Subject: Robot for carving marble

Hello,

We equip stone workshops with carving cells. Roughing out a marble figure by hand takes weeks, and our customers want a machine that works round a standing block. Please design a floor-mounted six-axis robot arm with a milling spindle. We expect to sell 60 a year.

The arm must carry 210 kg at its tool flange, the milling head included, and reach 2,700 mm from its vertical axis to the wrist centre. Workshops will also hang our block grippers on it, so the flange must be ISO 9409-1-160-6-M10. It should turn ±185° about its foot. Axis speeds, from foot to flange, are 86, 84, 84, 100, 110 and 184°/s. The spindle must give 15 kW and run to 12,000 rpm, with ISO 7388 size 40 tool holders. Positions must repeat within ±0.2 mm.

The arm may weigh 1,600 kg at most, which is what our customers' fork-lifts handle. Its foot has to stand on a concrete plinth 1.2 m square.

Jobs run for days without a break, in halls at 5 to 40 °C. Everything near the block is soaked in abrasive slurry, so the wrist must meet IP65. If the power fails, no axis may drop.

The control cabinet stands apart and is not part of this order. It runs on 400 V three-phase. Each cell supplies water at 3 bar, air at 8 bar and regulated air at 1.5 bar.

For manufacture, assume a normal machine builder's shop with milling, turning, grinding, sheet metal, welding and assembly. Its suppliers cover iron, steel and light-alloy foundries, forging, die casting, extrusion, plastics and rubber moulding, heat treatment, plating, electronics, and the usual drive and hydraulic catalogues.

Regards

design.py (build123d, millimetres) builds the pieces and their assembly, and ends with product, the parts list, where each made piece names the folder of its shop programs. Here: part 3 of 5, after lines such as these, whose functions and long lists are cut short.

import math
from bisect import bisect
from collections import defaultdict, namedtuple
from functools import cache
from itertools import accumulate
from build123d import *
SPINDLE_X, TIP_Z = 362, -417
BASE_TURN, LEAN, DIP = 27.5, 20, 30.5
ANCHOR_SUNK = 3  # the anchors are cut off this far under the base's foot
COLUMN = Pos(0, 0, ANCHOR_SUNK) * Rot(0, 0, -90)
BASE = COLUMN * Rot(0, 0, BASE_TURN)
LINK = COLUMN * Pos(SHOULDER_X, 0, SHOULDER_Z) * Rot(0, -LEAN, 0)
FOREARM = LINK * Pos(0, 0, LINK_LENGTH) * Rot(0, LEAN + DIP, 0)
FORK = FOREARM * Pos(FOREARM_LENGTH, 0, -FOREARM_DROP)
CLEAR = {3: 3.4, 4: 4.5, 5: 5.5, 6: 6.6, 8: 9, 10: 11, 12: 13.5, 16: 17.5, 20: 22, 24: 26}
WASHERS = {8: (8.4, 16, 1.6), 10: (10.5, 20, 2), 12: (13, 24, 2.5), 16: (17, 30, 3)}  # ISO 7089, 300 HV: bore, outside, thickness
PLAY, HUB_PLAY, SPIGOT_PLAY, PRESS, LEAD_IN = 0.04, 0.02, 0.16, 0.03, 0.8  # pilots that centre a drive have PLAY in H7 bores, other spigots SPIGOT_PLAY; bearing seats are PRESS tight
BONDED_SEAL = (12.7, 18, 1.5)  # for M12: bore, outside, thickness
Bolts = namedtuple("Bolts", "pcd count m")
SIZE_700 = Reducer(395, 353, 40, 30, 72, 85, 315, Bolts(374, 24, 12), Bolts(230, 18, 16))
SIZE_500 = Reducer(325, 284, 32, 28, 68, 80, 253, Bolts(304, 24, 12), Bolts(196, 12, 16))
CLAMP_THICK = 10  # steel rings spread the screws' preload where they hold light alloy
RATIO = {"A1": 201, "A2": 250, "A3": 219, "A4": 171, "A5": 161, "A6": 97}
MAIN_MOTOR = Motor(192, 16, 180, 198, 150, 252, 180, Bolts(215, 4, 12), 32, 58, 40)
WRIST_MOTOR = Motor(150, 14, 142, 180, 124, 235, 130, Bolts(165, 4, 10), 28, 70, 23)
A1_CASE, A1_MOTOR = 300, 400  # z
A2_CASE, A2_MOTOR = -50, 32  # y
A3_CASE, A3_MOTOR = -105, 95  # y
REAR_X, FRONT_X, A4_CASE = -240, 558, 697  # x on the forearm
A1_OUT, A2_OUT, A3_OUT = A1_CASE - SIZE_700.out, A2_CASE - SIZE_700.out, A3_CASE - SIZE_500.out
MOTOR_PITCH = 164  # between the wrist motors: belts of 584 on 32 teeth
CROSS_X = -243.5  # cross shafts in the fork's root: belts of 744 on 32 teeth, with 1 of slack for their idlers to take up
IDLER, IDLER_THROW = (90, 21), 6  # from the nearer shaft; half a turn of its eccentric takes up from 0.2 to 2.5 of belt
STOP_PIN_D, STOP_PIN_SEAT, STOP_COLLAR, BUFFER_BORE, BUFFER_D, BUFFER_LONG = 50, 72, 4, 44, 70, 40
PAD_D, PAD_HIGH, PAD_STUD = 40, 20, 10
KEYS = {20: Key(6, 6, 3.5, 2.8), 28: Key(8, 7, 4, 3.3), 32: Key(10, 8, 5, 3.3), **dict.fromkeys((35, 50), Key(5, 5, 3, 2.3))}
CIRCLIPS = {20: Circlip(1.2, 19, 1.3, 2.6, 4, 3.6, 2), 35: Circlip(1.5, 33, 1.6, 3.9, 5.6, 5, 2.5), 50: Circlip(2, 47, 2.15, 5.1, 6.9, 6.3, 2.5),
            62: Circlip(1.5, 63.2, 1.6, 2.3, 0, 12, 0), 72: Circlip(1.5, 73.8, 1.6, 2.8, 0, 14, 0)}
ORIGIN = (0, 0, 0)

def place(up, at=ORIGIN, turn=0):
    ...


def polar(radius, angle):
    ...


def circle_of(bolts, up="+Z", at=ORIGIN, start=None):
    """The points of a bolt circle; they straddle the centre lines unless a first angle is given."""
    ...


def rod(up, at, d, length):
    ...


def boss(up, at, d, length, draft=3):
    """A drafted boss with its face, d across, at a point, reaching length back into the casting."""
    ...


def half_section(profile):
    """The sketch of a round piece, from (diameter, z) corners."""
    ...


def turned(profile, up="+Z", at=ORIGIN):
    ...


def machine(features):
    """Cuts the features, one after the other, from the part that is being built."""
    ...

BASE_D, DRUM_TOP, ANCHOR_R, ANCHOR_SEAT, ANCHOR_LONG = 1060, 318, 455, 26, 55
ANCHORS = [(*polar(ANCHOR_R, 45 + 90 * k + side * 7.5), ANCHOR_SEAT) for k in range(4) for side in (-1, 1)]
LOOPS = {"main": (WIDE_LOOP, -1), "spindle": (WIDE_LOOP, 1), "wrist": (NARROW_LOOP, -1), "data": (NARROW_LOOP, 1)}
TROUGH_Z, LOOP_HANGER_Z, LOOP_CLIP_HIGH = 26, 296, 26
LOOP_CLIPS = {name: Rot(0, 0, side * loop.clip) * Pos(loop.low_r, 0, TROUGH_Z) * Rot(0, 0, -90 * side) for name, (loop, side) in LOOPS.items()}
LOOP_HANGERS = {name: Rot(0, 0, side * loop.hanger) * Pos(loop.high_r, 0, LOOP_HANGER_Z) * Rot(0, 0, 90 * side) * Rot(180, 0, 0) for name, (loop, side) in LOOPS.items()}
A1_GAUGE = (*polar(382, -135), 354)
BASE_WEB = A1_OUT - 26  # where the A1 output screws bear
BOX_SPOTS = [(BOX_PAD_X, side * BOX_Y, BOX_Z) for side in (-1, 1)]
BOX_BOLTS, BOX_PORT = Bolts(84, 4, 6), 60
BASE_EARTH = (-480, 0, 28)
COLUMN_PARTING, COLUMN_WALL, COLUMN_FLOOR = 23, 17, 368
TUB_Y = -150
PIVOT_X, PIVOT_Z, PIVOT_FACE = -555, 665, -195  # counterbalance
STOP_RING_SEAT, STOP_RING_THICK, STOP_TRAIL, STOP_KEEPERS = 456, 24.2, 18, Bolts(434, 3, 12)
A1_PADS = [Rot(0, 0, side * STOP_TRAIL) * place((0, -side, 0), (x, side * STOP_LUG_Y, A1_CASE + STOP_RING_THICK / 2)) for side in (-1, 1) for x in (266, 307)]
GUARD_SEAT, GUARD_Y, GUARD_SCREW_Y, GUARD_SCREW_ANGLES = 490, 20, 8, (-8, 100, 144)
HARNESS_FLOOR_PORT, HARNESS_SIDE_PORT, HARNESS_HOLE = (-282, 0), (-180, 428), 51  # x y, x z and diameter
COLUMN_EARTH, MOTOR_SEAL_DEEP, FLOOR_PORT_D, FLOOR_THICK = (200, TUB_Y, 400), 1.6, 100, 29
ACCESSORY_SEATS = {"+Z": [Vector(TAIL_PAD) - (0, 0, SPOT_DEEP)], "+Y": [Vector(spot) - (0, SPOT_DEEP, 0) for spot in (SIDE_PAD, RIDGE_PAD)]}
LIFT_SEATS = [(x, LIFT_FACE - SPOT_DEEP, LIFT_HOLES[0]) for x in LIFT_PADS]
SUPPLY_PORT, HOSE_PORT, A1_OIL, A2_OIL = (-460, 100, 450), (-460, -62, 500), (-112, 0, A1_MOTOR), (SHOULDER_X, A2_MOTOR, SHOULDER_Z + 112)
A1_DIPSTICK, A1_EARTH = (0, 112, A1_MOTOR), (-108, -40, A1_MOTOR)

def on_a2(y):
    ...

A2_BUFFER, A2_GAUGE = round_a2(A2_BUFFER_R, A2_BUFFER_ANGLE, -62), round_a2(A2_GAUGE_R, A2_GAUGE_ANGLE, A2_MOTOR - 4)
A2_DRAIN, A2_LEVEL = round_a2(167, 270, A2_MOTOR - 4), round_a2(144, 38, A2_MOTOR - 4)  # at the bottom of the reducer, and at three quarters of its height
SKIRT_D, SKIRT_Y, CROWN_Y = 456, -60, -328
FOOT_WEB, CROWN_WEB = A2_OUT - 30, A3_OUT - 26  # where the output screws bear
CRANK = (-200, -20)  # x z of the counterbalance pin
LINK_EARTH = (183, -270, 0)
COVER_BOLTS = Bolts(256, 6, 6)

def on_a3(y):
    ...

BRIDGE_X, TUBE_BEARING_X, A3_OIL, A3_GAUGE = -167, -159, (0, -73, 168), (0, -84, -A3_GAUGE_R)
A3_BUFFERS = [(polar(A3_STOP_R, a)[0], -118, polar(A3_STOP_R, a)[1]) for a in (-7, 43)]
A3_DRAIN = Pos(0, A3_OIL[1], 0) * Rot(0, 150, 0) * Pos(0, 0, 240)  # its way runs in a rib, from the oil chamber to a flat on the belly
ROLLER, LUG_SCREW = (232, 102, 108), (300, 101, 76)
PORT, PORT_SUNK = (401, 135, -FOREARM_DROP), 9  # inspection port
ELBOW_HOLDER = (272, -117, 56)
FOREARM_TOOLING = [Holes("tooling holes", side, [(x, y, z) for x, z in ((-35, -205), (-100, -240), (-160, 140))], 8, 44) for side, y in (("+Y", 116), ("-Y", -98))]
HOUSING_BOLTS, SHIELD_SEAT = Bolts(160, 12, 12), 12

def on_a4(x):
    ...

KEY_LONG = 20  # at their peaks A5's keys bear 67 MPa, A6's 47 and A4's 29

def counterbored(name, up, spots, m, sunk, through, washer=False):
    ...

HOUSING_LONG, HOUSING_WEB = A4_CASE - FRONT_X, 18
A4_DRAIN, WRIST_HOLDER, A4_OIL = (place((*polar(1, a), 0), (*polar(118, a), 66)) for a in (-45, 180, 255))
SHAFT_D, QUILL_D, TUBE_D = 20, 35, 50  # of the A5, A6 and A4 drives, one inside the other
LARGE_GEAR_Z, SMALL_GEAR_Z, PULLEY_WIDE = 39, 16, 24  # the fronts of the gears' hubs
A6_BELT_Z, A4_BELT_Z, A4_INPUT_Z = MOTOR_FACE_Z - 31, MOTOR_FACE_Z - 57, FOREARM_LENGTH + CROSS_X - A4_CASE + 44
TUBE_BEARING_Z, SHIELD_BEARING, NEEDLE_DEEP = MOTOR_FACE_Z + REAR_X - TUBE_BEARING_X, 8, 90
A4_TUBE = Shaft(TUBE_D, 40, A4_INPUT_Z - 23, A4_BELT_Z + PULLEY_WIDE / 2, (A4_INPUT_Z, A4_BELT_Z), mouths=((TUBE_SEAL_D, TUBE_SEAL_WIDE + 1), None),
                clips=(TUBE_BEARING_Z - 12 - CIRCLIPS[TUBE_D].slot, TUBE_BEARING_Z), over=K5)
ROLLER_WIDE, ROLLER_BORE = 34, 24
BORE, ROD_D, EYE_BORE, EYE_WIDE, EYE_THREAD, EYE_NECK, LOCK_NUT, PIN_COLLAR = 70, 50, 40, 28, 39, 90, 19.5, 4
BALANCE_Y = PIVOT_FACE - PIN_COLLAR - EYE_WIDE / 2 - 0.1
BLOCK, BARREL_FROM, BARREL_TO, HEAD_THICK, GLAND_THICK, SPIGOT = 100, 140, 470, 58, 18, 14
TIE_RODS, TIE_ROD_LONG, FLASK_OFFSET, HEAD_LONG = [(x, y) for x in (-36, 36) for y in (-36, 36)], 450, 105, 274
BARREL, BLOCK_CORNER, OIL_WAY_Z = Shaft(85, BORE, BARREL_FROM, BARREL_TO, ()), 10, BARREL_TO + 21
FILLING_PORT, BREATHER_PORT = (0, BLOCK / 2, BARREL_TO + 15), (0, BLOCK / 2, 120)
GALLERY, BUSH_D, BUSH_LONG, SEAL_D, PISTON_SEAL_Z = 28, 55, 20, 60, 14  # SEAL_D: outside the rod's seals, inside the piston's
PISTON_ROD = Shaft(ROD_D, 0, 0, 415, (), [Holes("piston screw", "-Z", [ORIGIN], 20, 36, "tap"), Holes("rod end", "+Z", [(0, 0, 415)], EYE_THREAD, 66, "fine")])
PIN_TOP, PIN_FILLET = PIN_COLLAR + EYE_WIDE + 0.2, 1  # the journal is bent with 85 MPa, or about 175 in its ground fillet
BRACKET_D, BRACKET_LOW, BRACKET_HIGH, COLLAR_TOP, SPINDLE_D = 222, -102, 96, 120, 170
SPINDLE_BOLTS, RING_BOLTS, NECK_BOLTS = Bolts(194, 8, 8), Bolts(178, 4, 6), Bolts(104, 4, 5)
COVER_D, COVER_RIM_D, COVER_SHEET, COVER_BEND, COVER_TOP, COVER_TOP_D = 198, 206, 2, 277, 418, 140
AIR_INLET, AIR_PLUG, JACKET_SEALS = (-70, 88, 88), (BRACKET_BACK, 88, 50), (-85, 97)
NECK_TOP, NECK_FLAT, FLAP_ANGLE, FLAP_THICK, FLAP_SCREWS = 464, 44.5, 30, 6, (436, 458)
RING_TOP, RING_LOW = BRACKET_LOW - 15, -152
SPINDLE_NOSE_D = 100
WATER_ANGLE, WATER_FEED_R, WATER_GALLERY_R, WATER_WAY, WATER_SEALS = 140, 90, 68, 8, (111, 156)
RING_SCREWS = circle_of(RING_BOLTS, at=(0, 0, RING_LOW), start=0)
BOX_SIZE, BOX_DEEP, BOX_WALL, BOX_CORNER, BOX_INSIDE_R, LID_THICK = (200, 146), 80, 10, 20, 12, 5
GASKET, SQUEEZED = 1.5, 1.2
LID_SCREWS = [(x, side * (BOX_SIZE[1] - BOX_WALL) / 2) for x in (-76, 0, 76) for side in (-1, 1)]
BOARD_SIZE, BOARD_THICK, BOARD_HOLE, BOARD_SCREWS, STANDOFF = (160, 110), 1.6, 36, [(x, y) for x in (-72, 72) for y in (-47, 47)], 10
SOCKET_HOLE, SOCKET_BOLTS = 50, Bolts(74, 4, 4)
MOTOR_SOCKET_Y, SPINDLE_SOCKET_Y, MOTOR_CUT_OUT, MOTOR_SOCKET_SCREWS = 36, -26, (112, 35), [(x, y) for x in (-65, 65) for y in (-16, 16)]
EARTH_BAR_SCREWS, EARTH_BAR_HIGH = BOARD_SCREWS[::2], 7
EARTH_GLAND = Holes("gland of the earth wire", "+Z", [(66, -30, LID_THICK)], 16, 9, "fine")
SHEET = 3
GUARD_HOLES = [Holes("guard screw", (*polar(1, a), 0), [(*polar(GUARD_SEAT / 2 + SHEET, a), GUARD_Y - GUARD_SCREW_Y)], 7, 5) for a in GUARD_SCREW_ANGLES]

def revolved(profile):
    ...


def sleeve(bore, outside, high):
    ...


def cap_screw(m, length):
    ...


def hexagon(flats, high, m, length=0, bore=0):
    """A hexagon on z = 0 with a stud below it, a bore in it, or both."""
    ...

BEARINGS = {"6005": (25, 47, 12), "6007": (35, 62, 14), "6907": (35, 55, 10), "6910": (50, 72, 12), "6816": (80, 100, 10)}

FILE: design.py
def bearing_ring(size, outer):
    bore, outside, wide = BEARINGS[size]
    race = bore + 0.45 * (outside - bore) + 0.06 * outer
    track = [(race, 0), (race, wide / 3), (race + 3, wide / 2), (race, 2 * wide / 3), (race, wide)]
    seat = outside if outer else bore - 0.005  # bores are at the middle of their tolerance
    return revolved([*track, (seat, wide), (seat, 0)])


def parallel_key(d, long=KEY_LONG):
    with BuildPart() as key:
        with BuildSketch(Plane.YZ):
            SlotOverall(long, KEYS[d].wide, rotation=90)
        extrude(amount=KEYS[d].high)
    return key.part


def key_top(d):
    return d / 2 - KEYS[d].shaft + KEYS[d].high


def keyed_bore(d, low, high):
    key = KEYS[d]
    return [rod("+Z", (0, 0, low), d + HUB_PLAY, high - low), Solid.make_box(d / 2 + key.hub, key.wide, high - low, Plane((0, -key.wide / 2, low)))]


# Each hub is a push fit on its shaft, and a set screw at z locks it to its key, which lies in a closed seat.
Hub = namedtuple("Hub", "bore outside z m", defaults=(4,))
SET_SCREW_LONG = {4: 4, 5: 8}
HUBS = {"A4 input gear": Hub(TUBE_D, 66, A4_INPUT_Z - A4_TUBE.start), "A5 input gear": Hub(SHAFT_D, 36, 18), "A6 input gear": Hub(QUILL_D, 51, 12), "Large mitre gear": Hub(QUILL_D, 56, 51), "Small mitre gear": Hub(SHAFT_D, 36, 32),
        **{f"Pulley 32 bore {bore}": Hub(bore, 72, 0, m) for bore, m in ((SHAFT_D, 5), (WRIST_MOTOR.shaft, 5), (QUILL_D, 4), (TUBE_D, 4))}}


def hub_cuts(hub, low, high):
    return [*keyed_bore(hub.bore, low, high), rod("+X", (0, 0, hub.z), hub.m, hub.outside / 2 + 2)]


O_RING_Z = -9


def reducer_case(r):
    pilot, track = r.pilot - PLAY, r.face + 0.1
    with BuildPart() as case:
        revolve(half_section([(track, -r.spigot), (pilot - 2, -r.spigot), (pilot, 1 - r.spigot), (pilot, O_RING_Z - 2), (r.pilot - 5, O_RING_Z - 2), (r.pilot - 5, O_RING_Z + 2), (pilot, O_RING_Z + 2), (pilot, 0), (r.od, 0),
                              (r.od, r.flange), (r.pilot, r.flange), (r.pilot, r.body), (track, r.body), (track, r.flange), (track + 10, r.flange / 2), (track, 0)]), Axis.Z)
        if r.back:
            add(Pos(0, 0, -r.spigot) * sleeve(r.back, track + 2, 4))
        add([rod("+Z", spot, CLEAR[r.case_bolts.m], r.flange) for spot in circle_of(r.case_bolts)], mode=Mode.SUBTRACT)
    return case.part


def reducer_carrier(r, bore, through=False):
    """bore: the room for the input gear, as (diameter, z) from the output side back."""
    face, m, rear = r.face - PLAY, r.out_bolts.m, -r.spigot + (5 if r.back else 0)
    with BuildPart() as carrier:
        revolve(half_section([(bore[-1][0], rear), (face, rear), (face, 0), (face + 10, r.flange / 2), (face, r.flange), (face, r.out - 1), (face - 2, r.out), (bore[0][0], r.out), *bore]), Axis.Z)
        add([rod("-Z", spot, CLEAR[m] if through else m, r.out + r.spigot if through else 2.5 * m) for spot in circle_of(r.out_bolts, at=(0, 0, r.out))], mode=Mode.SUBTRACT)
        if r is SIZE_700:
            add([rod("-Z", (0, 0, r.out), 16, PORT_DEEP), rod("-Z", (0, 0, r.out), OIL_WAY, r.out), rod("+X", (0, 0, r.body - 6), OIL_WAY - 2, r.face)], mode=Mode.SUBTRACT)
    return carrier.part


MAIN_INPUT_ROOM = [(0, 50), (35.2, 50), (35.2, -16), (50.4, -16)]
OIL_WAY, PORT_DEEP = 10, 14  # size 700 has an M16 oil port in the middle of its output face, with a way out to its main bearings
DRAW_SCREW_Z, SHAFT_TAP = 72, 30  # a screw draws each input gear onto its motor's shaft, which has a centre hole DIN 332 DS M12


def main_input_gear(length):
    with BuildPart() as gear:
        revolve(half_section([(CLEAR[12], 6), (50, 6), (50, 63), (35, 63), (35, length - 2), (32, length), (20, length), (20, DRAW_SCREW_Z), (CLEAR[12], DRAW_SCREW_Z)]), Axis.Z)
        add(keyed_bore(MAIN_MOTOR.shaft, 6, MAIN_MOTOR.shaft_long), mode=Mode.SUBTRACT)
    return gear.part


def wrist_input_gear(hub, length):
    with BuildPart() as gear:
        add(rod("+Z", ORIGIN, hub.outside, length))
        add(hub_cuts(hub, 0, length), mode=Mode.SUBTRACT)
    return gear.part


def motor_sockets(m):
    """Power and resolver sockets on the rear housing, with their threads."""
    return [(place("+Y", (side * 24, m.rear / 2, -(m.long + m.overall) / 2)), thread) for side, thread in ((-1, m.socket), (1, 23))]


SOCKET_HIGH, INSERT_D, INSERT_LONG = 14, 12, 8  # a power socket's insert stands out, and so does a resolver plug's: the two can't be joined


def rotor_section(m, gap):
    """Shaft, magnet drum, brake disc and resolver rotor, from the flange back."""
    steps = [(m.shaft + 8, 4), (0.5 * m.body, -30), (30, 30 - m.long), (0.6 * m.rear, -m.long - 6), (20, -m.long - 14), (40, 26 - m.overall), (0, 8 - m.overall)]
    corners = [(steps[0][0] + gap, 4)]
    for (before, _), (d, z) in zip(steps, steps[1:]):
        z += gap if d > before else -gap
        corners += [(before + gap, z), (d and d + gap, z)]
    return corners

def motor_case(m):
    def cut_square(size, corner):
        return [Vector(size / 2, side * (size / 2 - corner)).rotate(Axis.Z, a) for a in range(0, 360, 90) for side in (-1, 1)]
    notch = polar(m.bolts.pcd / 2, 45)[0] - m.bolts.m
    with BuildPart() as case:
        with BuildSketch(Plane.XY.offset(-m.plate)):  # stator, with its corners cut out for the screws
            Rectangle(m.body, m.body)
            with GridLocations(2 * notch + 60, 2 * notch + 60, 2, 2):
                RectangleRounded(60, 60, m.bolts.m, mode=Mode.SUBTRACT)
            chamfer([v for v in vertices() if max(abs(v.X), abs(v.Y)) > m.body / 2 - 0.1], 8)
        extrude(amount=m.plate - m.long)
        for size, corner, top, low in ((m.flange, 12, 0, -m.plate), (m.body - 2, 0.27 * m.body, 14 - m.long, -m.long - 4), (m.rear, 0.17 * m.rear, -m.long, 6 - m.overall), (m.rear - 14, 0.2 * m.rear, 6 - m.overall, -m.overall)):
            with BuildSketch(Plane.XY.offset(low)):  # flange, end shield, housing of brake and resolver, lid
                Polygon(*cut_square(size, corner), align=None)
            extrude(amount=top - low)
        add([rod("+Z", ORIGIN, m.pilot - PLAY, 4), boss("-Z", (0, 0, -m.overall - 20), 38, 20)])
        for (at, thread), way, mode in zip(motor_sockets(m), ("+Z", "-Z"), (Mode.ADD, Mode.SUBTRACT)):
            add(at * rod("+Z", ORIGIN, thread, SOCKET_HIGH))
            add(at * rod(way, (0, 0, SOCKET_HIGH), INSERT_D, INSERT_LONG), mode=mode)
        add([place("-Z", (*polar(0.497 * m.body, a), -m.long - 4)) * cap_screw(4, 4) for a in range(45, 360, 90)])  # the end shield's screws
        add([place("-Z", spot) * cap_screw(4, 4) for spot in circle_of(Bolts(0.8 * m.rear, 4, 4), at=(0, 0, -m.overall))])  # the lid's screws
        add([rod("-Z", spot, CLEAR[m.bolts.m] + 1, m.plate) for spot in circle_of(m.bolts)], mode=Mode.SUBTRACT)
        revolve(half_section([(0, 4), *rotor_section(m, 0.1)]), Axis.Z, mode=Mode.SUBTRACT)
    return case.part


def motor_rotor(m, hollow=False):
    with BuildPart() as rotor:
        revolve(half_section([(0, 4), *rotor_section(m, 0)]), Axis.Z)
        if hollow:
            add(keyed_bore(SHAFT_D, -37, 4), mode=Mode.SUBTRACT)
        else:
            wide = KEYS[m.shaft].wide
            add([rod("+Z", ORIGIN, m.shaft, m.shaft_long), Solid.make_box(key_top(m.shaft), wide, m.shaft_long - 14, Plane((0, -wide / 2, 12)))])
        if m is MAIN_MOTOR:
            add(rod("-Z", (0, 0, m.shaft_long), 12, SHAFT_TAP), mode=Mode.SUBTRACT)
    return rotor.part


PLUG_OUTLETS = {23: (48, 0, 31), 40: (72, 0, 38)}


def motor_plug(thread, power=True):
    long, _, high = PLUG_OUTLETS[thread]
    neck, top, insert = 2 * (high - 20), 2 * high - 17, SOCKET_HIGH + (INSERT_LONG + 0.2 if power else 0.2 - INSERT_LONG)
    across = INSERT_D + (0.2 if power else -0.2)
    with BuildPart() as plug:
        revolve(half_section([(0, 3), (thread + 5, 3), (thread + 5, 17), (thread + 3, 18), (thread + 3, top - 3), (thread - 2, top), (0, top)]), Axis.Z)
        add(turned([(0, 0), (neck, 0), (neck, long - 12), (neck - 5, long - 8), (neck - 5, long), (0, long)], "+X", (0, 0, high)))
        add(turned([(0, 0), (thread, 0), (thread, SOCKET_HIGH), (across, SOCKET_HIGH), (across, insert), (0, insert)]), mode=Mode.SUBTRACT)
    return plug.part


MITRE_MODULE, MITRE_FACE, LARGE_TEETH, SMALL_TEETH = 2.5, 12, 30, 20  # the small pair's flanks bear about 870 MPa at A5's rated torque and 1,350 at its peak


def mitre_gear(hub, module, teeth, face, front, back, shoulder):
    """Straight mitre gear with its apex at the origin and a tooth over the keyway."""
    cone = module * teeth / math.sqrt(2)

    def on_cone(distance, height):  # (diameter, z) at a height over the pitch cone, given at the heel
        return math.sqrt(2) * distance * (1 + height / cone), distance * (1 - height / cone) / math.sqrt(2)

    def gap_side(height, side):
        pressure = math.acos(min(cone * math.cos(math.radians(20)) / (cone + height), 1))
        angle = side * math.sqrt(2) * ((math.pi / 4 + 0.04) * module / cone + math.tan(pressure) - pressure - 0.0149) + math.pi / teeth
        d, z = on_cone(cone, height)
        return Vector(d / 2 * math.cos(angle), d / 2 * math.sin(angle), z) / z
    heights = [-1.25 * module, -0.6 * module, 0, 0.6 * module, 1.2 * module]
    gap = [gap_side(h, -1) for h in heights] + [gap_side(h, 1) for h in heights[::-1]]
    toe, heel = on_cone(cone - face, -1.6 * module), on_cone(cone, -1.8 * module)
    with BuildPart() as gear:
        revolve(half_section([(0, front), (hub.bore + 8, front), toe, on_cone(cone - face, module), on_cone(cone, module), heel, (hub.outside, heel[1]), (hub.outside, back - (hub.outside - shoulder) / 5), (shoulder, back), (0, back)]), Axis.Z)
        with PolarLocations(0, teeth):
            add(Solid.make_loft([Wire.make_polygon([p * z for p in gap]) for z in (0.3 * cone, 0.9 * cone)], True), mode=Mode.SUBTRACT)
        add(hub_cuts(hub, front - 1, back), mode=Mode.SUBTRACT)
    return gear.part


BELT_PITCH, BELT_WIDE, BELT_LAND, BELT_BACK, PULLEY_TEETH, IDLER_TEETH = 8, 20, 0.69, 1.9, 32, 24  # HTD 8M
MOTOR_WHEELS, FORK_WHEELS = [(0, 0, PULLEY_TEETH), (MOTOR_PITCH, 0, PULLEY_TEETH)], [(0, 0, PULLEY_TEETH), (-CROSS_X, 0, PULLEY_TEETH), (*IDLER, IDLER_TEETH)]  # x, y and teeth, anticlockwise


def pitch_radius(teeth):
    return teeth * BELT_PITCH / (2 * math.pi)


def toothed_disc(teeth):
    radius = pitch_radius(teeth) - BELT_LAND
    with BuildSketch() as disc:
        Circle(radius - 0.05)
        with PolarLocations(radius, teeth):
            SlotOverall(7.2, 5.6, mode=Mode.SUBTRACT)
    return disc.sketch


def pulley(hub):
    """With one flange, on its low side: a belt's two pulleys have theirs on opposite sides, so that the belt slides on."""
    with BuildPart() as wheel:
        extrude(toothed_disc(PULLEY_TEETH), PULLEY_WIDE / 2, both=True)
        add(rod("+Z", (0, 0, -PULLEY_WIDE / 2), 86, 1.5))
        add(hub_cuts(hub, -PULLEY_WIDE, PULLEY_WIDE), mode=Mode.SUBTRACT)
    return wheel.part


def make_idler_wheel():
    with BuildPart() as wheel:
        extrude(toothed_disc(IDLER_TEETH), BELT_WIDE / 2 + 1, both=True)
        Hole(BEARINGS["6005"][1] / 2)
        add(Pos(0, 0, -BEARINGS["6005"][2] / 2) * bearing_ring("6005", True))
    return wheel.part


def belt_line(wheels, out=0):
    """The pitch line, or a line outside it, from where it leaves the first wheel."""
    rims = [(Vector(x, y), pitch_radius(teeth) + out) for x, y, teeth in wheels]
    spans, edges = list(zip(rims, rims[1:] + rims[:1])), []
    normals = [(b - a).normalized().rotate(Axis.Z, -math.degrees(math.acos((ra - rb) / (b - a).length))) for (a, ra), (b, rb) in spans]
    for ((a, ra), (b, rb)), normal, after in zip(spans, normals, normals[1:] + normals[:1]):
        edges += [Edge.make_line(a + normal * ra, b + normal * rb), Edge.make_tangent_arc(b + normal * rb, normal.rotate(Axis.Z, 90), b + after * rb)]
    return Wire(edges)


def belt_teeth(wheels):
    """Each tooth's place on the pitch line, and the belt's direction there."""
    line = belt_line(wheels)
    count = round(line.length / BELT_PITCH)
    return [(line @ (k / count), line % (k / count)) for k in range(count)]


def phase(wheels, k):
    """The turn that brings a groove of a wheel under a tooth of its belt."""
    x, y, teeth = wheels[k]
    tooth = min((at - Vector(x, y) for at, _ in belt_teeth(wheels)), key=lambda arm: arm.length)
    return math.degrees(math.atan2(tooth.Y, tooth.X)) % (360 / teeth)


def belt(wheels):
    tooth = [(-2.6, -0.5), (-2.1, 2), (-0.9, 3.2), (0.9, 3.2), (2.1, 2), (2.6, -0.5)]
    with BuildPart() as loop:
        with BuildSketch():
            add(Face(belt_line(wheels, BELT_BACK)))
            add(Face(belt_line(wheels, -BELT_LAND)), mode=Mode.SUBTRACT)
            with Locations(*[Plane(origin=at, x_dir=way, z_dir=(0, 0, 1)) for at, way in belt_teeth(wheels)]):
                Polygon(*[(u, BELT_LAND + h) for u, h in tooth[::-1]], align=None)
        extrude(amount=BELT_WIDE / 2, both=True)
    return loop.part


def make_rod_end():
    with BuildPart() as end:
        add([rod("+Y", (0, -11.5, 0), 92, 23), rod("+Y", (0, -EYE_WIDE / 2, 0), 46, EYE_WIDE), turned([(0, 34), (22, 34), (EYE_THREAD, 56), (EYE_THREAD, 150), (0, 150)])])
        add(rod("+Y", (0, -EYE_WIDE, 0), EYE_BORE, 2 * EYE_WIDE), mode=Mode.SUBTRACT)
        chamfer(end.edges().filter_by(GeomType.CIRCLE).filter_by(lambda rim: abs(2 * rim.radius - EYE_BORE) < 0.1), PIN_FILLET)
    return end.part


def make_accumulator():
    with BuildPart() as flask:
        add(rod("+Z", (0, 0, 14), 104, 530))
        fillet(flask.edges().filter_by(GeomType.CIRCLE), 32)
        add([rod("+Z", ORIGIN, 36, 14), rod("-Z", ORIGIN, 24, 17)])
        add(turned([(0, -17), (10, -17), (10, 50), (80, 60), (80, 200), (0, 200)]), mode=Mode.SUBTRACT)
    return flask.part


PLUG_ROOM = 60  # the plugs stand in the dry, under the cover
SPINDLE_TOP = COVER_TOP - COVER_SHEET - PLUG_ROOM
SPINDLE_SOCKETS, SPINDLE_AIR = {23: (0, -13, SPINDLE_TOP), 12: (-11, 14, SPINDLE_TOP)}, (11, 14, SPINDLE_TOP)  # power, sensors and the air that releases the tool
PLUG_LONG = 40
NOSE_Z, TAPER = -186, [(44.45, 0), (25.4, 65.4)]  # ISO 7388 size 40, 7:24


def spindle_shaft_section(gap):
    return [(62 + gap, NOSE_Z), (62 + gap, -40 - gap), (90 + gap, -40 - gap), (90 + gap, 200 + gap), (45 + gap, 200 + gap), (45 + gap, 330 + gap), (0, 330 + gap)]


COOLING_R, COOLING_TURNS = 77, range(-48, 250, 20)  # channels of 6 x 12 along the whole stator, joined on alternate sides
SPINDLE_RING_TAPS = [(x, y, RING_TOP) for x, y, _ in RING_SCREWS]


def water_jacket():
    """Filled from below and left at the top, so that it sweeps its air out; the water runs at 1.8 m/s."""
    feed, back, top = Rot(0, 0, WATER_ANGLE), Rot(0, 0, WATER_ANGLE + 160), COOLING_TURNS[-1] + 6
    ways = [Pos(0, 0, z) * sleeve(2 * COOLING_R - 6, 2 * COOLING_R + 6, 12) for z in COOLING_TURNS]
    ways += [feed * Rot(0, 0, 180 * k) * Solid.make_box(6, 24, 12, Plane((COOLING_R - 3.5, -12, z - 10))) for k, z in enumerate(COOLING_TURNS) if k]
    ways += [feed * rod("+Z", (WATER_FEED_R, 0, RING_TOP), WATER_WAY, 9), feed * rod("+X", (COOLING_R - 5, 0, RING_TOP + 8), WATER_WAY + 1, WATER_FEED_R - COOLING_R + 10),
             feed * rod("+Z", (COOLING_R, 0, RING_TOP + 7), WATER_WAY, COOLING_TURNS[0] - RING_TOP)]
    return ways + [back * rod("+X", (WATER_GALLERY_R - 5, 0, top), WATER_WAY + 1, COOLING_R - WATER_GALLERY_R + 5), back * rod("+Z", (WATER_GALLERY_R, 0, RING_TOP), WATER_WAY, top - RING_TOP + 1)]


def sealing_air_way():
    """From the bracket's room down to a groove round the shaft; the air leaves by the gap at the nose, and keeps the slurry from the bearings."""
    return [rod("-Y", (0, -38, -58), 6, 50), rod("-Z", (0, -42, -57), 5, -57 - NOSE_Z - 12), Pos(0, 0, NOSE_Z + 8) * sleeve(60, 90, 6)]


def make_spindle_body():
    with BuildPart() as spindle:
        revolve(half_section([(0, SPINDLE_TOP), (114, SPINDLE_TOP), (114, 300), (SPINDLE_D - PLAY, 270), (SPINDLE_D - PLAY, BRACKET_LOW), (212, BRACKET_LOW), (212, RING_TOP), (SPINDLE_NOSE_D, RING_TOP), (SPINDLE_NOSE_D, NOSE_Z), *spindle_shaft_section(0.1)]), Axis.Z)
        add([Pos(0, 0, z - 2) * sleeve(SPINDLE_D - 5, SPINDLE_D, 4) for z in JACKET_SEALS], mode=Mode.SUBTRACT)
        add(water_jacket() + sealing_air_way(), mode=Mode.SUBTRACT)
        machine(counterbored("flange screws", "-Z", circle_of(SPINDLE_BOLTS, at=(0, 0, RING_TOP)), 8, 9, 15))
        add([rod("+Z", spot, 6, 13) for spot in SPINDLE_RING_TAPS], mode=Mode.SUBTRACT)
        add([rod("-Z", spot, 5, 12) for spot in circle_of(NECK_BOLTS, at=(0, 0, SPINDLE_TOP), start=FLAP_ANGLE + 45)], mode=Mode.SUBTRACT)
        add([rod("+Z", spot, m, 14) for m, spot in SPINDLE_SOCKETS.items()])
        add(rod("-Z", SPINDLE_AIR, 10, 12), mode=Mode.SUBTRACT)
    return spindle.part


def straight_plug(m):
    return revolved([(m, 3), (m + 4, 3), (m + 4, 17), (m + 2, 18), (m + 2, PLUG_LONG - 3), (m - 1, PLUG_LONG), (0, PLUG_LONG), (0, 14), (m, 14)])


def make_spindle_shaft():
    return revolved([*spindle_shaft_section(0), (0, NOSE_Z + 95), (16, NOSE_Z + 95), (16, NOSE_Z + 67), (25, NOSE_Z + 67), *[(d - PRESS, NOSE_Z + z) for d, z in TAPER[::-1]]])


def make_tool_holder():  # shrunk onto the cutter, and pulled tight into its taper by the drawbar
    return revolved([(0, -285), (12 - PRESS, -285), (12 - PRESS, -319), (19, -319), (23, -299), (32, -295), (32, -246), (45, -244), (45, -204), (60, -202), (60, -198), (55, -195), (60, -192), (60, -189), (44.45, -189),
                     *[(d, NOSE_Z + z) for d, z in TAPER], (16, NOSE_Z + TAPER[1][1]), (16, NOSE_Z + 90), (0, NOSE_Z + 90)])


def make_cutter():
    return revolved([(0, TIP_Z), (3, TIP_Z + 0.6), (5, TIP_Z + 3), (16, -335), (16, -322), (12, -320), (12, -285), (0, -285)])


def panel_socket(d):
    with BuildPart() as socket:
        with BuildSketch():
            RectangleRounded(66, 66, 6)
            with Locations(*circle_of(SOCKET_BOLTS)):
                Circle(CLEAR[4] / 2, mode=Mode.SUBTRACT)
        extrude(amount=4)
        add(turned([(0, -12), (SOCKET_HOLE - 1, -12), (SOCKET_HOLE - 1, 2), (d, 2), (d, 34), (d - 6, 34), (d - 6, 14), (0, 14)]))
    return socket.part


def make_motor_socket():
    with BuildPart() as socket:
        with BuildSketch():
            RectangleRounded(140, 43, 4)
            with Locations(*MOTOR_SOCKET_SCREWS):
                Circle(CLEAR[4] / 2, mode=Mode.SUBTRACT)
        extrude(amount=4)
        for size, low, high, mode in (((120, 43), 4, 29, Mode.ADD), ((111, 34), -12, 0, Mode.ADD), ((112, 35), 14, 29, Mode.SUBTRACT)):
            with BuildSketch(Plane.XY.offset(low)):  # collar, frame of modules, mouth
                RectangleRounded(*size, 3)
            extrude(amount=high - low, mode=mode)
    return socket.part


def make_earth_bar():
    with BuildPart() as bar:
        with BuildSketch():
            with Locations((0, EARTH_BAR_SCREWS[0][1])):
                Rectangle(154, 10)
            with Locations(*EARTH_BAR_SCREWS):
                Circle(CLEAR[3] / 2, mode=Mode.SUBTRACT)
        extrude(amount=EARTH_BAR_HIGH)
        with Locations((0, EARTH_BAR_SCREWS[0][1], EARTH_BAR_HIGH)), GridLocations(14, 0, 9, 1):
            Cylinder(3.5, 6)
    return bar.part


HOLDER_HIGH, HOLDER_POST = 48, 60


def conduit_holder(bore):
    """A hinged ring on an M12 stud; the conduit runs along x."""
    with BuildPart() as holder:
        add([rod("+X", (-bore / 4, 0, HOLDER_HIGH), 1.3 * bore, bore / 2), rod("+Z", ORIGIN, 0.45 * bore, 30), rod("-Z", ORIGIN, 12, 16)])
        with Locations((0, 0, HOLDER_HIGH)):
            Box(0.4 * bore, 1.55 * bore, 0.3 * bore)
        add(rod("+X", (-20, 0, HOLDER_HIGH), bore, 40), mode=Mode.SUBTRACT)
    return holder.part


def loop_clip(bore):
    """A ribbed ring that latches tight on its sleeve, which runs along x."""
    with BuildPart() as clip:
        add([rod("+X", (-12, 0, LOOP_CLIP_HIGH), bore + 10, 24), rod("+Z", ORIGIN, 22, 12), rod("-Z", ORIGIN, 12, 16)])
        with Locations((0, 0, LOOP_CLIP_HIGH + bore / 2 + 5)):
            Box(16, 12, 6)
        add(rod("+X", (-20, 0, LOOP_CLIP_HIGH), bore, 40), mode=Mode.SUBTRACT)
    return clip.part


ELBOW_CLAMP_D, ELBOW_CLAMP_HIGH, ELBOW_BALL_D = 108, 60, 80
ELBOW_BALL = Pos(0, 0, ELBOW_CLAMP_HIGH) * Rot(0, -26, 0)


def make_harness_holder():
    """Two cheeks, screwed together on a split ball that grips the harness."""
    rim = [(ELBOW_CLAMP_D - 24, 17), (ELBOW_CLAMP_D - 22, 15), (ELBOW_CLAMP_D - 4, 15), (ELBOW_CLAMP_D, 13), (ELBOW_CLAMP_D, 4), (ELBOW_CLAMP_D - 12, 4)]
    with BuildPart() as holder:
        add([turned([(0, 17), *rim, *((d, -x) for d, x in rim[::-1]), (0, -17)], "+X", (0, 0, ELBOW_CLAMP_HIGH)), rod("+Z", ORIGIN, 25, 20), rod("-Z", ORIGIN, 12, 16)])
        add([place("-X", spot) * cap_screw(4, 4) for spot in circle_of(Bolts(95, 4, 4), "-X", (-15, 0, ELBOW_CLAMP_HIGH))])
        with Locations(ELBOW_BALL * Rot(0, 90, 0)):
            Sphere(ELBOW_BALL_D / 2)
        add(ELBOW_BALL * turned([(0, -40), (HARNESS_D + 11, -40), (HARNESS_D, -10), (HARNESS_D, 10), (HARNESS_D + 11, 40), (0, 40)], "+X"), mode=Mode.SUBTRACT)
    return holder.part


def make_cuff_clamp():
    """Drawn tight: it squeezes the cuff."""
    with BuildPart() as clamp:
        add([rod("+Z", (0, 0, -4.5), CUFF_D + 1, 9), rod("+Y", (CUFF_D / 2 + 4.5, -9, 0), 10, 18), place("+Y", (CUFF_D / 2 + 4.5, 9, 0)) * hexagon(7, 6, 0)])
        Hole(CUFF_D / 2 - 0.3)
    return clamp.part


FITTING_HIGH, BULKHEAD_THREAD, BULKHEAD_LONG = 20, 26, 40


def fitting(m, bore, outside):
    return revolved([(bore, -8), (m, -8), (m, 0), (outside, 0), (outside, FITTING_HIGH), (bore, FITTING_HIGH)])


def bulkhead(m, bore, capped):
    with BuildPart() as coupling:
        add([hexagon(m + 6, 10, m, BULKHEAD_THREAD), rod("-Z", ORIGIN, m - 4, BULKHEAD_LONG), rod("+Z", ORIGIN, m + 4, BULKHEAD_LONG)])
        add(rod("+Z", (0, 0, -BULKHEAD_LONG), bore, 2 * BULKHEAD_LONG - 4 * capped), mode=Mode.SUBTRACT)
    return coupling.part


# Leads: 4 x 4 mm2 with a brake pair for A1 to A3, 4 x 1.5 with a brake pair for A4 to A6, 4 x 6 for the spindle, 16 for earth.
MAIN_LEAD_D, WRIST_LEAD_D, SPINDLE_LEAD_D, SIGNAL_D, EARTH_D, WATER_D, AIR_D = 15, 12, 15, 8, 7, 16, 8
LEAD_D = {**dict.fromkeys(("A1", "A2", "A3"), MAIN_LEAD_D), **dict.fromkeys(("A4", "A5", "A6"), WRIST_LEAD_D), "spindle": SPINDLE_LEAD_D}
# x, y and bore of the ways through the grommets: one for each lead at the boxes and in the neck, one for each loop in the column's floor.
POWER_WAYS = {"earth": (0, 0, EARTH_D), **{name: (*polar(20, a), d) for (name, d), a in zip(LEAD_D.items(), (200, 144, 88, 38, -8, 252, -58))}}
DATA_WAYS = {"spindle": (0, 0, SIGNAL_D), **{axis: (*polar(10, a), SIGNAL_D) for axis, a in zip(RATIO, (240, 180, 120, 300, 0, 60))}}
FLOOR_WAYS = {name: (loop.port_x, side * 20, loop.d) for name, (loop, side) in LOOPS.items()}
NECK_WAYS = [(x, -y, d) for (x, y, _), d in zip((*SPINDLE_SOCKETS.values(), SPINDLE_AIR), (SPINDLE_LEAD_D, SIGNAL_D, AIR_D))]  # this grommet goes in from below


def grommet(hole, wall, ways):
    """It grips the leads, and has a lip on each side of the wall."""
    with BuildPart() as bush:
        revolve(half_section([(0, -3), (hole, -3), (hole + 4, 0), (hole + 0.4, 0), (hole + 0.4, wall), (hole + 10, wall), (hole + 10, wall + 3), (0, wall + 3)]), Axis.Z)
        add([rod("+Z", (x, y, -3), bore, wall + 6) for x, y, bore in ways], mode=Mode.SUBTRACT)
    return bush.part


LUG_WIRE = (23.5, 0, 3.8)


def make_earth_lug():
    with BuildPart() as lug:
        with BuildSketch():
            with Locations((4, 0)):
                SlotCenterToCenter(8, 13)
            Circle(4.2, mode=Mode.SUBTRACT)
        extrude(amount=2)
        add(rod("-X", LUG_WIRE, 7.5, 14))
    return lug.part


def make_earth_gland():
    with BuildPart() as gland:
        add([hexagon(19, 3.5, 16, 8), turned([(0, 3), (15.2, 3), (15.2, 5.5), (21.2, 5.5), (21.2, 19), (15.2, 25), (0, 25)])])
        Hole(EARTH_D / 2)
    return gland.part


def make_dipstick():
    """Its groove marks the oil level, just over the reducer."""
    with BuildPart() as stick:
        add([hexagon(22, 9, 16, 12), turned([(0, -55), (5, -55), (5, -51), (4, -50), (5, -49), (5, 0), (0, 0)])])
    return stick.part


def make_pressure_gauge():
    return revolved([(0, -10), (16, -10), (16, 0), (22, 0), (22, 14), (50, 14), (50, 38), (46, 38), (46, 36), (0, 36)])


def make_port_cap():
    return revolved([(5, -10), (62.5, -10), (62.5, 0), (18, 0), (18, 6), (12, 6), (12, 14), (5, 14)])


ELBOW_R, SWIVEL_HIGH, NIPPLE_LONG = 42, 12, 28


def swivel_track(gap):
    return [(52 + gap, 3 - gap), (52 + gap, 5), (56 + gap, 7), (52 + gap, 9), (52 + gap, SWIVEL_HIGH)]


def make_harness_nipple():
    return revolved([(43, -NIPPLE_LONG), (50, -NIPPLE_LONG), (50, 0), (64, 0), (64, SWIVEL_HIGH - 2), (52.1, SWIVEL_HIGH - 2), *swivel_track(0.1)[-2::-1], (43, 2.9)])


def make_harness_elbow():
    with BuildPart() as elbow:
        with BuildSketch(Plane.XY.offset(SWIVEL_HIGH)):
            Circle(26)
            Circle(22, mode=Mode.SUBTRACT)
        revolve(axis=Axis((ELBOW_R, 0, SWIVEL_HIGH), (0, 1, 0)), revolution_arc=90)
        add([turned([(44, 3), *swivel_track(0), (44, SWIVEL_HIGH)]), turned([(44, 0), (58, 0), (58, 14), (44, 14)], "+X", (ELBOW_R, 0, ELBOW_R + SWIVEL_HIGH))])
    return elbow.part


def make_hose_tie():
    with BuildPart() as tie:
        with BuildSketch():
            for band, mode in ((3, Mode.ADD), (0, Mode.SUBTRACT)):
                for x, d in ((0, HOSE_D), (-TIE_SPAN, CONDUIT_D - 2)):
                    with Locations((x, 0)):
                        Circle(d / 2 + band, mode=mode)
            with Locations((HOSE_D / 2 + 5, 0)):
                Rectangle(7, 12)  # the lock
        extrude(amount=5, both=True)
    return tie.part


# ---------------------------------------------------------------- putting it together
# Each call of put() places copies, gives them to a body, and returns their step of the order.
# Screws are class 10.9 and go in with thread locker, which also seals those whose holes reach oil, water or a terminal box.
PLACES, BODIES = defaultdict(list), defaultdict(list, base=[])
GROUPS, JOINS, JOINTS, COUPLES, MOTORS, PLUGS = [], [], [], [], {}, {}
FLIP = Rot(180, 0, 0)


def last(piece):
    return f"{piece}-{len(PLACES[piece])}"


def xyz(vector):
    return [round(v, 6) for v in vector]


def seen_from(at, move):
    """A move that is given in the frame at."""
    return xyz((at * Pos(move)).position - at.position)


def way_in(at, travel):
    """travel: a length along the frame's z, or a list of moves from the place outward."""
    if isinstance(travel, list):
        return {"path": [seen_from(at, move) for move in travel]}
    return {"from": seen_from(at, (0, 0, math.copysign(1, travel))), "travel": abs(travel)} if travel else {}


def put(piece, body, places, travel=0, onto=None, join="press", **words):
    places, names = places if isinstance(places, list) else [places], []
    for at in places:
        PLACES[piece].append(at)
        names.append(last(piece))
    BODIES[body] += names
    JOINS.extend([name, last(onto), join] for name in names if onto)
    return [{"put": names, **way_in(places[0], travel), **words}]


def together(first, second):
    return [{**first[0], "put": first[0]["put"] + second[0]["put"]}]


def group(name, steps, at, travel):
    GROUPS.append({"group": name, "steps": steps})
    return [{"put": ["@" + name], **way_in(at, travel)}]


def up(z):
    return Pos(0, 0, z)


def screws(m, length, body, at, spots=(ORIGIN,), kind="Screw"):
    """Screws whose heads bear on the plane at."""
    return put(f"{kind} M{m}x{length}", body, [at * Pos(spot) for spot in (circle_of(spots) if isinstance(spots, Bolts) else spots)], length + 1)


def from_aside(piece, length, body, at, spots):
    return [step for u, v, *_ in spots for step in put(piece, body, at * Pos(u, v), [(0, 0, length + 0.5), (1.2 * u, 1.2 * v, 0)])]


def hinge(name, on, moves, at, limits=None):
    JOINTS.append({"name": name, "type": "hinge", "on": on, "moves": moves, "at": xyz(at.position), "axis": seen_from(at, (0, 0, 1)), **({"range": list(limits)} if limits else {})})


def bearing(size, at, travel, outer_body, inner_body, housing=None):
    """Its outer ring is pressed into housing, or else floats."""
    return together(put(f"Bearing {size} outer ring", outer_body, at, travel, housing), put(f"Bearing {size} inner ring", inner_body, at))


def clipped(piece, body, at, travel, onto):
    return put(piece, body, at, travel, onto, "snap")


def stretched(piece, body, at):
    return put(piece, body, at, in_place="opened")  # a seal goes on whole


def locked(piece, body, at, travel):
    """A hub, which goes on with its set screw in it."""
    hub = HUBS[piece]
    long = SET_SCREW_LONG[hub.m]
    steps = put(piece, body, at) + put(f"Set screw M{hub.m}", body, at * place("+X", (key_top(hub.bore) + long, 0, hub.z)), 40)
    return group(last(piece).lower(), steps, at, travel)


def key_in(piece, d, body, at, z, travel):
    return put(piece, body, at * Pos(d / 2 - KEYS[d].shaft, 0, z), [(KEYS[d].high, 0, 0), (0, 0, travel)])


def keyed(piece, body, at, key_z, travel, z=0, flipped=False):
    bore = HUBS[piece].bore
    key = key_in("Key" if bore == SHAFT_D else "Tube key", bore, body, at, key_z, travel)
    return key + (locked(piece, body, at * up(z) * FLIP, -travel) if flipped else locked(piece, body, at * up(z), travel))


def reducer(name, case_body, case_at, carrier_body, carrier_at):
    return together(put(name + " case", case_body, case_at), put(name + " carrier", carrier_body, carrier_at)) + stretched(name + " O-ring", case_body, case_at * up(O_RING_Z))


def servo(axis, m, body, at, rotor_body, rotor_at, fit, travel):
    """A motor, with what fit() puts on its shaft, its screws and its plugs."""
    name = "Main motor" if m is MAIN_MOTOR else "Wrist motor" if fit else "Hollow motor"
    steps = together(put(name, body, at), put(name + " rotor", rotor_body, rotor_at))
    MOTORS[axis], PLUGS[axis] = steps[0]["put"], []
    steps = group(axis + " motor", steps + (fit() if fit else []), at, -travel) + screws(m.bolts.m, 35 if body == "column" else 40 if m is MAIN_MOTOR else 30, body, at * up(-m.plate) * FLIP, m.bolts)
    for piece, (socket, thread) in zip(("Main motor plug" if m is MAIN_MOTOR else "Motor plug", "Resolver plug"), motor_sockets(m)):
        plug = at * socket * Rot(0, 0, -90)
        steps += put(piece, body, plug, 20)
        PLUGS[axis].append(plug * Pos(PLUG_OUTLETS[thread]))
    return steps


def main_drive(axis, name, gear, body, at, travel):
    rotor = axis + " rotor"

    def fit():
        head = at * up(DRAW_SCREW_Z)
        if body == "column":  # these motors close their reducers' oil rooms
            return put("Motor O-ring", body, at * up(MOTOR_SEAL_DEEP / 2), 70) + put(gear, rotor, at, 60) + screws(12, 40, rotor, head)
        return put(gear, rotor, at, 60) + put("Bonded seal", rotor, head, 180) + screws(12, 40, rotor, head * up(BONDED_SEAL[2]))  # the seal shuts the gear's bore, which runs past the lip seal
    steps = servo(axis, MAIN_MOTOR, body, at, rotor, at, fit, travel)
    hinge(rotor, body, rotor, at)
    COUPLES.append({"follows": rotor, "drive": axis, "ratio": RATIO[axis], "between": [last(gear), last(name + " carrier")], "unit": True})
    return steps


def main_reducer(axis, name, r, case_body, case_at, carrier_body, carrier_at):
    return group(axis + " reducer", reducer(name, case_body, case_at, carrier_body, carrier_at), case_at, 200) + screws(12, 50, case_body, case_at * up(r.flange), r.case_bolts)


def gauge(body, at):
    return put("Gauge cartridge", body, at, 12)


def stop_pin(body, at, travel):
    """The buffer is pushed over the head of the pin, once that is pressed home."""
    return put("Stop pin", body, at, travel, body.capitalize()) + clipped("Buffer", body, at * up(STOP_COLLAR), travel, "Stop pin")


def clamp_screws(ring, bolts, length, body, at, travel):
    return put(ring, body, at, travel) + screws(bolts.m, length, body, at * up(CLAMP_THICK), bolts)


def taper_plug(body, at):
    return put("Taper plug", body, at * up(-1), 30)


EARTHS_AT = {"base": BASE * place("+Z", BASE_EARTH, 160), "A1": COLUMN * place("+Z", A1_EARTH, 180), "column": COLUMN * place("-Y", COLUMN_EARTH, 10), "link arm": LINK * place("-Z", LINK_EARTH, 90)}
ELBOWS_AT = [COLUMN * place("-Y", (HARNESS_SIDE_PORT[0], TUB_Y, HARNESS_SIDE_PORT[1])), LINK * place("-Y", on_a3(CROWN_Y - SHEET), -20)]


def earth(body, name=None):
    at = EARTHS_AT[name or body]
    return put("Earth lug", body, at, 20) + put("Washer M8", body, at * up(2), 20) + screws(8, 20, body, at * up(2 + WASHERS[8][2]))


def swivel(body, turning_body, at, wall, travel, nut_way):
    return together(put("Harness nipple", body, at, travel), put("Harness elbow", turning_body, at)) + put("Harness nut", body, at * up(-wall - 6), nut_way)


A1_DRAIN_AT = BASE * place("-Z", (0, 0, A1_OUT))


def loop_clips(body, frame, places, travel):
    """They come in along the middle of the trough."""
    return [step for name, (loop, side) in LOOPS.items() for step in put(f"Loop clip {loop.d}", body, frame * places[name], [(0, 0, 17), (0, -30 * side, travel)])]


def build_base():
    steps = put("Base", "base", BASE) + earth("base")
    steps += loop_clips("base", BASE, LOOP_CLIPS, 300)
    for spot, kind in zip(BOX_SPOTS, ("Motor", "Data")):
        at = BASE * place("-X", spot)
        lid = at * up(BOX_DEEP + SQUEEZED + LID_THICK)
        steps += put("Terminal box", "base", at, 20) + put(kind + " grommet", "base", at, 90, "Terminal box") + screws(6, 20, "base", at * up(BOX_WALL), BOX_BOLTS)
        if kind == "Data":
            steps += put("Standoff", "base", [at * Pos(x, y, BOX_WALL) for x, y in BOARD_SCREWS], 90) + put("Resolver board", "base", at * up(BOX_WALL + STANDOFF), 80)
            steps += screws(3, 6, "base", at * up(BOX_WALL + STANDOFF + BOARD_THICK), BOARD_SCREWS)
            cover, sockets = "Box lid", [("Data socket", 0, SOCKET_BOLTS)]
        else:
            steps += put("Earth bar", "base", at * up(BOX_WALL), 80) + screws(3, 12, "base", at * up(BOX_WALL + EARTH_BAR_HIGH), EARTH_BAR_SCREWS)
            cover, sockets = "Motor box lid", [("Motor socket", MOTOR_SOCKET_Y, MOTOR_SOCKET_SCREWS), ("Spindle socket", SPINDLE_SOCKET_Y, SOCKET_BOLTS)]
        steps += put("Box gasket", "base", at * up(BOX_DEEP), 10) + put(cover, "base", lid * up(-LID_THICK), 10)
        for socket, y, spots in sockets:
            steps += put(socket, "base", lid * Pos(0, y), 20) + screws(4, 10, "base", lid * Pos(0, y, 4), spots)
        steps += screws(4, 16, "base", lid, LID_SCREWS)
        if kind == "Motor":
            steps += put("Earth gland", "base", lid * up(-LID_THICK) * Pos(EARTH_GLAND.spots[0]), 10)
    return steps


def anchor():
    """The robot is built on a stand that is open under the pedestal, and anchored last."""
    steps = put("Anchor bolt", "base", [BASE * Pos(x, y, ANCHOR_LONG - ANCHOR_SUNK) for x, y, _ in ANCHORS], 60)
    return steps + [step for x, y, z in ANCHORS for step in put("Nut M24", "base", BASE * Pos(x, y, z), [(0, 0, 30), (x, y, 0)])]

def build_column():
    a1, a2, guard = place("-Z", (0, 0, A1_CASE)), COLUMN * place("-Y", on_a2(A2_CASE)), COLUMN * place("-Y", on_a2(GUARD_Y))
    hinge("A1", "base", "column", COLUMN * a1, (-185 - BASE_TURN, 185 - BASE_TURN))
    hinge("trailing stop", "column", "stop ring", COLUMN * a1, (-STOP_TRAIL, STOP_TRAIL))
    steps = put("Column", "column", COLUMN)
    for at in A1_PADS:
        steps += put("Stop pad", "column", COLUMN * at, [(0, 0, PAD_STUD + 1), seen_from(at.inverse(), (0, 0, -80))])
    steps += put("Stop ring", "stop ring", COLUMN * up(A1_CASE), -40) + put("Keeper washer", "column", [COLUMN * a1 * Pos(spot) for spot in circle_of(STOP_KEEPERS)], 20)
    steps += screws(12, 25, "column", COLUMN * a1 * up(3), STOP_KEEPERS, "Bolt") + loop_clips("column", COLUMN, LOOP_HANGERS, 40)
    steps = group("column", steps + main_reducer("A1", "Reducer 700", SIZE_700, "column", COLUMN * a1, "base", BASE * a1), COLUMN, 120)
    steps += screws(16, 60, "base", BASE * place("-Z", (0, 0, BASE_WEB)), SIZE_700.out_bolts) + put("Drain union", "base", A1_DRAIN_AT, 40)
    steps += put("Floor grommet", "column", COLUMN * Pos(*HARNESS_FLOOR_PORT, COLUMN_FLOOR - FLOOR_THICK), 420, "Column")
    steps += swivel("column", "column", ELBOWS_AT[0], 20, 300, [(0, 0, -60), (0, 600, 0)]) + earth("column") + earth("column", "A1")
    steps += put("Screw plug", "column", COLUMN * Pos(A1_OIL), 12) + put("Dipstick", "column", COLUMN * Pos(A1_DIPSTICK), 400)
    steps += put("Screw plug", "column", COLUMN * place("+Y", A2_OIL), 12) + taper_plug("column", COLUMN * place("+Y", A2_LEVEL)) + put("Drain plug", "column", COLUMN * place("+Y", A2_DRAIN), [(0, 0, 20), (0, -35, 0), (0, 0, 400)])
    steps += main_drive("A1", "Reducer 700", "A1 input gear", "column", COLUMN * place("-Z", (0, 0, A1_MOTOR), 90), 760)
    steps += main_reducer("A2", "Reducer 700", SIZE_700, "column", a2, "link arm", LINK * place("-Y", (0, A2_CASE, 0)))
    steps += put("Screw plug", "link arm", LINK * place("-Y", (0, A2_OUT, 0)), 14)
    steps += main_drive("A2", "Reducer 700", "A2 input gear", "column", COLUMN * place("-Y", on_a2(A2_MOTOR), 90), 520)
    steps += stop_pin("column", COLUMN * place("-Y", A2_BUFFER), 200)
    steps += put("Bolt M20x30", "column", [COLUMN * place("+Y", floor) for floor in LIFT_SEATS], 31)
    steps += put("Shoulder guard", "column", guard, 200)
    for hole in GUARD_HOLES:
        steps += screws(6, 12, "column", guard * place(hole.up, hole.spots[0]), kind="Button screw")
    for side, floors in ACCESSORY_SEATS.items():
        steps += put("Screw M12x20", "column", [COLUMN * place(side, floor) for floor in floors], 21)
    return steps + gauge("column", COLUMN * Pos(A1_GAUGE)) + gauge("column", COLUMN * place("+Y", A2_GAUGE))


def build_link_arm():
    hinge("A2", "column", "link arm", LINK * place("-Y", (0, A2_CASE, 0)), (-90 - LEAN, 56 - LEAN))
    return put("Link arm", "link arm", LINK, [(0, -400, 0)]) + clamp_screws("A2 clamp ring", SIZE_700.out_bolts, 70, "link arm", LINK * place("-Y", (0, FOOT_WEB, 0)), 280) + earth("link arm")


BALANCE_PIVOT, BALANCE_CRANK = COLUMN * place("-Y", (PIVOT_X, BALANCE_Y, PIVOT_Z)), LINK * place("-Y", (CRANK[0], BALANCE_Y, CRANK[1]))


def build_counterbalance():
    span = BALANCE_CRANK.position - BALANCE_PIVOT.position
    at = Plane(origin=BALANCE_PIVOT.position, x_dir=BALANCE_PIVOT.z_axis.direction.cross(span), z_dir=span).location
    rod_at, head = at * up(span.length - EYE_NECK - PISTON_ROD.end), at * up(BARREL_TO + HEAD_THICK)
    piston = rod_at * up(-30)
    hinge("balancer pivot", "column", "balancer", BALANCE_PIVOT, (-12, 20))
    JOINTS.append({"name": "balancer stroke", "type": "slide", "on": "balancer", "moves": "balancer rod", "at": xyz(head.position), "axis": seen_from(at, (0, 0, 1)), "range": [-18, 240]})
    plunger = put("Piston", "balancer rod", piston) + put("Rod O-ring", "balancer rod", rod_at * up(-1), 20) + put("Piston rod", "balancer rod", rod_at, 20) + screws(20, 60, "balancer rod", piston * FLIP, kind="Bolt")
    plunger += stretched("Piston seal", "balancer rod", piston * up(PISTON_SEAL_Z))
    JOINS.append(["Piston seal-1", "Piston-1", "snap"])
    gland = put("Head block", "balancer", at) + put("Rod bush", "balancer", at * up(BARREL_TO + GALLERY), -60, "Head block")
    gland += put("Barrel O-ring", "balancer", at * up(BARREL_TO + 1), -20) + put("Rod seal", "balancer", head * up(-7), 20, "Head block")
    gland += put("Pressure gauge", "balancer", at * place("+X", (HEAD_LONG / 2, 0, OIL_WAY_Z)), 12) + put("Screw plug", "balancer", at * place("-X", (-HEAD_LONG / 2, 0, OIL_WAY_Z)), 14)
    gland += put("Filling valve", "balancer", at * place("+Y", FILLING_PORT), 12)
    eyes = [group(body + " eye", put("Rod end", body, end) + put("Lock nut", body, end * up(EYE_NECK - LOCK_NUT), 90), end, -70) for body, end in (("balancer", at), ("balancer rod", at * up(span.length) * FLIP))]
    steps = put("Rear block", "balancer", at) + put("Breather", "balancer", at * place("+Y", BREATHER_PORT), 10) + eyes[0]
    steps += put("Barrel", "balancer", at, 30) + group("plunger", plunger, at, 320) + group("gland", gland, at, 280)
    steps += group("gland plate", put("Gland plate", "balancer", head) + put("Wiper", "balancer", head * up(GLAND_THICK) * FLIP, -20, "Gland plate"), at, 220)
    steps += put("Tie rod", "balancer", [head * Pos(x, y, GLAND_THICK + 15) for x, y in TIE_RODS], TIE_ROD_LONG + 10) + put("Nut M12", "balancer", [head * Pos(x, y, GLAND_THICK) for x, y in TIE_RODS], 20) + eyes[1]
    steps += put("Accumulator", "balancer", [at * Pos(side * FLASK_OFFSET, 0, BARREL_TO - 6) * FLIP for side in (-1, 1)], 30)
    steps = group("counterbalance", steps, BALANCE_PIVOT, 400)
    for body, eye in (("column", BALANCE_PIVOT), ("link arm", BALANCE_CRANK)):
        pin = eye * up(BALANCE_Y - PIVOT_FACE)
        steps = put("Pivot pin", body, pin, 280, body.capitalize()) + steps + put("Pin washer", body, pin * up(PIN_TOP), 240) + screws(12, 25, body, pin * up(PIN_TOP + 4), kind="Bolt")
    return steps


APEX = FORK * place("-X", (CROSS_X, 0, 0))  # the three long shafts run back from here
A4_TUBE_AT = APEX * Rot(0, 0, 90)
FORK_PHASE = phase(FORK_WHEELS, 1)
A5_SHAFT_AT = APEX * Rot(0, 0, 180 / SMALL_TEETH - FORK_PHASE)
ELBOW_HOLDER_AT = FOREARM * place("+Z", ELBOW_HOLDER, 113) * up(0.4)


def build_forearm():
    a3, housing, disc = FOREARM * place("-Y", (0, A3_CASE, 0)), FOREARM * place("+X", on_a4(FRONT_X)), FOREARM * place("+Y", ROLLER)
    hinge("A3", "link arm", "forearm", a3 * FLIP, (-119 - 90 - LEAN - DIP, 155 - 90 - LEAN - DIP))
    steps = put("Forearm", "forearm", FOREARM) + put("Shaft seal 35", "forearm", FOREARM * place("+Y", (0, -68, 0)), -80, "Forearm")
    steps += main_reducer("A3", "Reducer 500", SIZE_500, "forearm", a3, "link arm", LINK * place("-Y", on_a3(A3_CASE)))
    steps += taper_plug("forearm", FOREARM * Pos(A3_OIL)) + taper_plug("forearm", FOREARM * A3_DRAIN)
    steps += main_drive("A3", "Reducer 500", "A3 input gear", "forearm", FOREARM * place("-Y", (0, A3_MOTOR, 0), 90), 320)
    steps += put("Harness holder", "forearm", ELBOW_HOLDER_AT, 200)
    for spot in A3_BUFFERS:
        steps += stop_pin("forearm", FOREARM * place("-Y", spot), 130)
    steps += gauge("forearm", FOREARM * place("+Y", A3_GAUGE)) + screws(6, 12, "forearm", FOREARM * place("+Y", LUG_SCREW))
    for f in FOREARM_TOOLING:
        steps += put("Screw M10x16", "forearm", [FOREARM * place(f.up, spot) for spot in f.spots], 17)
    steps += put("Guide sleeve", "forearm", disc, 50) + put("Guide disc", "forearm", disc, 50) + put("Washer M16", "forearm", disc * up(ROLLER_WIDE), 10) + screws(16, 60, "forearm", disc * up(ROLLER_WIDE + 3), kind="Bolt")
    steps += put("Port cap", "forearm", FOREARM * place("+Y", PORT) * up(-PORT_SUNK), 30, "Forearm")
    front = put("Wrist housing", "forearm", housing) + bearing("6910", housing * up(-6), -20, "forearm", "A4 tube")
    front += put("Drain plug", "forearm", housing * A4_DRAIN, 15) + taper_plug("forearm", housing * A4_OIL)
    front += put("Inner housing O-ring", "forearm", housing * up(1), -20) + put("Outer housing O-ring", "forearm", housing * up(1), -20)
    steps += group("wrist housing", front, housing, 20) + clamp_screws("Wrist clamp ring", HOUSING_BOLTS, 55, "forearm", housing * up(HOUSING_WEB), 130)
    tube = put("A4 tube", "A4 tube", A4_TUBE_AT, 0, "Bearing 6910 inner ring") + put("Sealing ring 35", "A4 tube", A4_TUBE_AT * up(A4_TUBE.start + 1), -10, "A4 tube")
    inner, outer = (A4_TUBE_AT * up(z) for z in (TUBE_BEARING_Z - 12 - CIRCLIPS[TUBE_D].thick, TUBE_BEARING_Z))
    tube += clipped("Circlip 50", "A4 tube", inner, 60, "A4 tube") + bearing("6910", outer * up(-12), 60, "forearm", "A4 tube", "Forearm") + clipped("Circlip 50", "A4 tube", outer, 60, "A4 tube")
    JOINS.append(["A4 tube-1", last("Bearing 6910 inner ring"), "press"])
    steps += group("A4 tube", tube, APEX, 950) + clipped("Circlip 72", "forearm", outer, 100, "Forearm")
    # An anvil backs the front bearing's inner ring while the tube is pressed in; the seal follows, over a fitting sleeve.
    steps += put("Shaft seal 50", "forearm", housing * up(HOUSING_WEB) * FLIP, -140, "Wrist housing")
    steps += keyed("A4 input gear", "A4 tube", A4_TUBE_AT, A4_INPUT_Z, -70, A4_TUBE.start)
    crown = LINK * place("-Y", on_a3(CROWN_Y))
    steps = group("forearm", steps, a3, -400) + clamp_screws("A3 clamp ring", SIZE_500.out_bolts, 70, "link arm", LINK * place("-Y", on_a3(CROWN_WEB)), 160)
    cover = put("Crown cover", "link arm", crown) + swivel("link arm", "forearm", ELBOWS_AT[1], SHEET, 40, -30)  # the elbow turns with A3, and the harness twists along the link arm
    return steps + group("crown cover", cover, crown, 120) + screws(6, 12, "link arm", crown * up(SHEET), COVER_BOLTS)


GEARS, PULLEYS = {}, {}  # the mitre gear and the pulley of each turning body


def lined_shaft(shaft, body, at, needles):
    """A hollow shaft takes its needle bearings and sealing ring while it is bare, with its other end on the anvil."""
    steps = put(shaft, body, at, 0, "Bearing 6007 inner ring")
    for z in needles:
        steps += put("Needle bearing", body, at * up(z), 100 if z == needles[-1] else -100, shaft)
    return group(body + " shaft", steps + put("Sealing ring 20", body, at * up(LARGE_GEAR_Z), -20, shaft), at, 90)
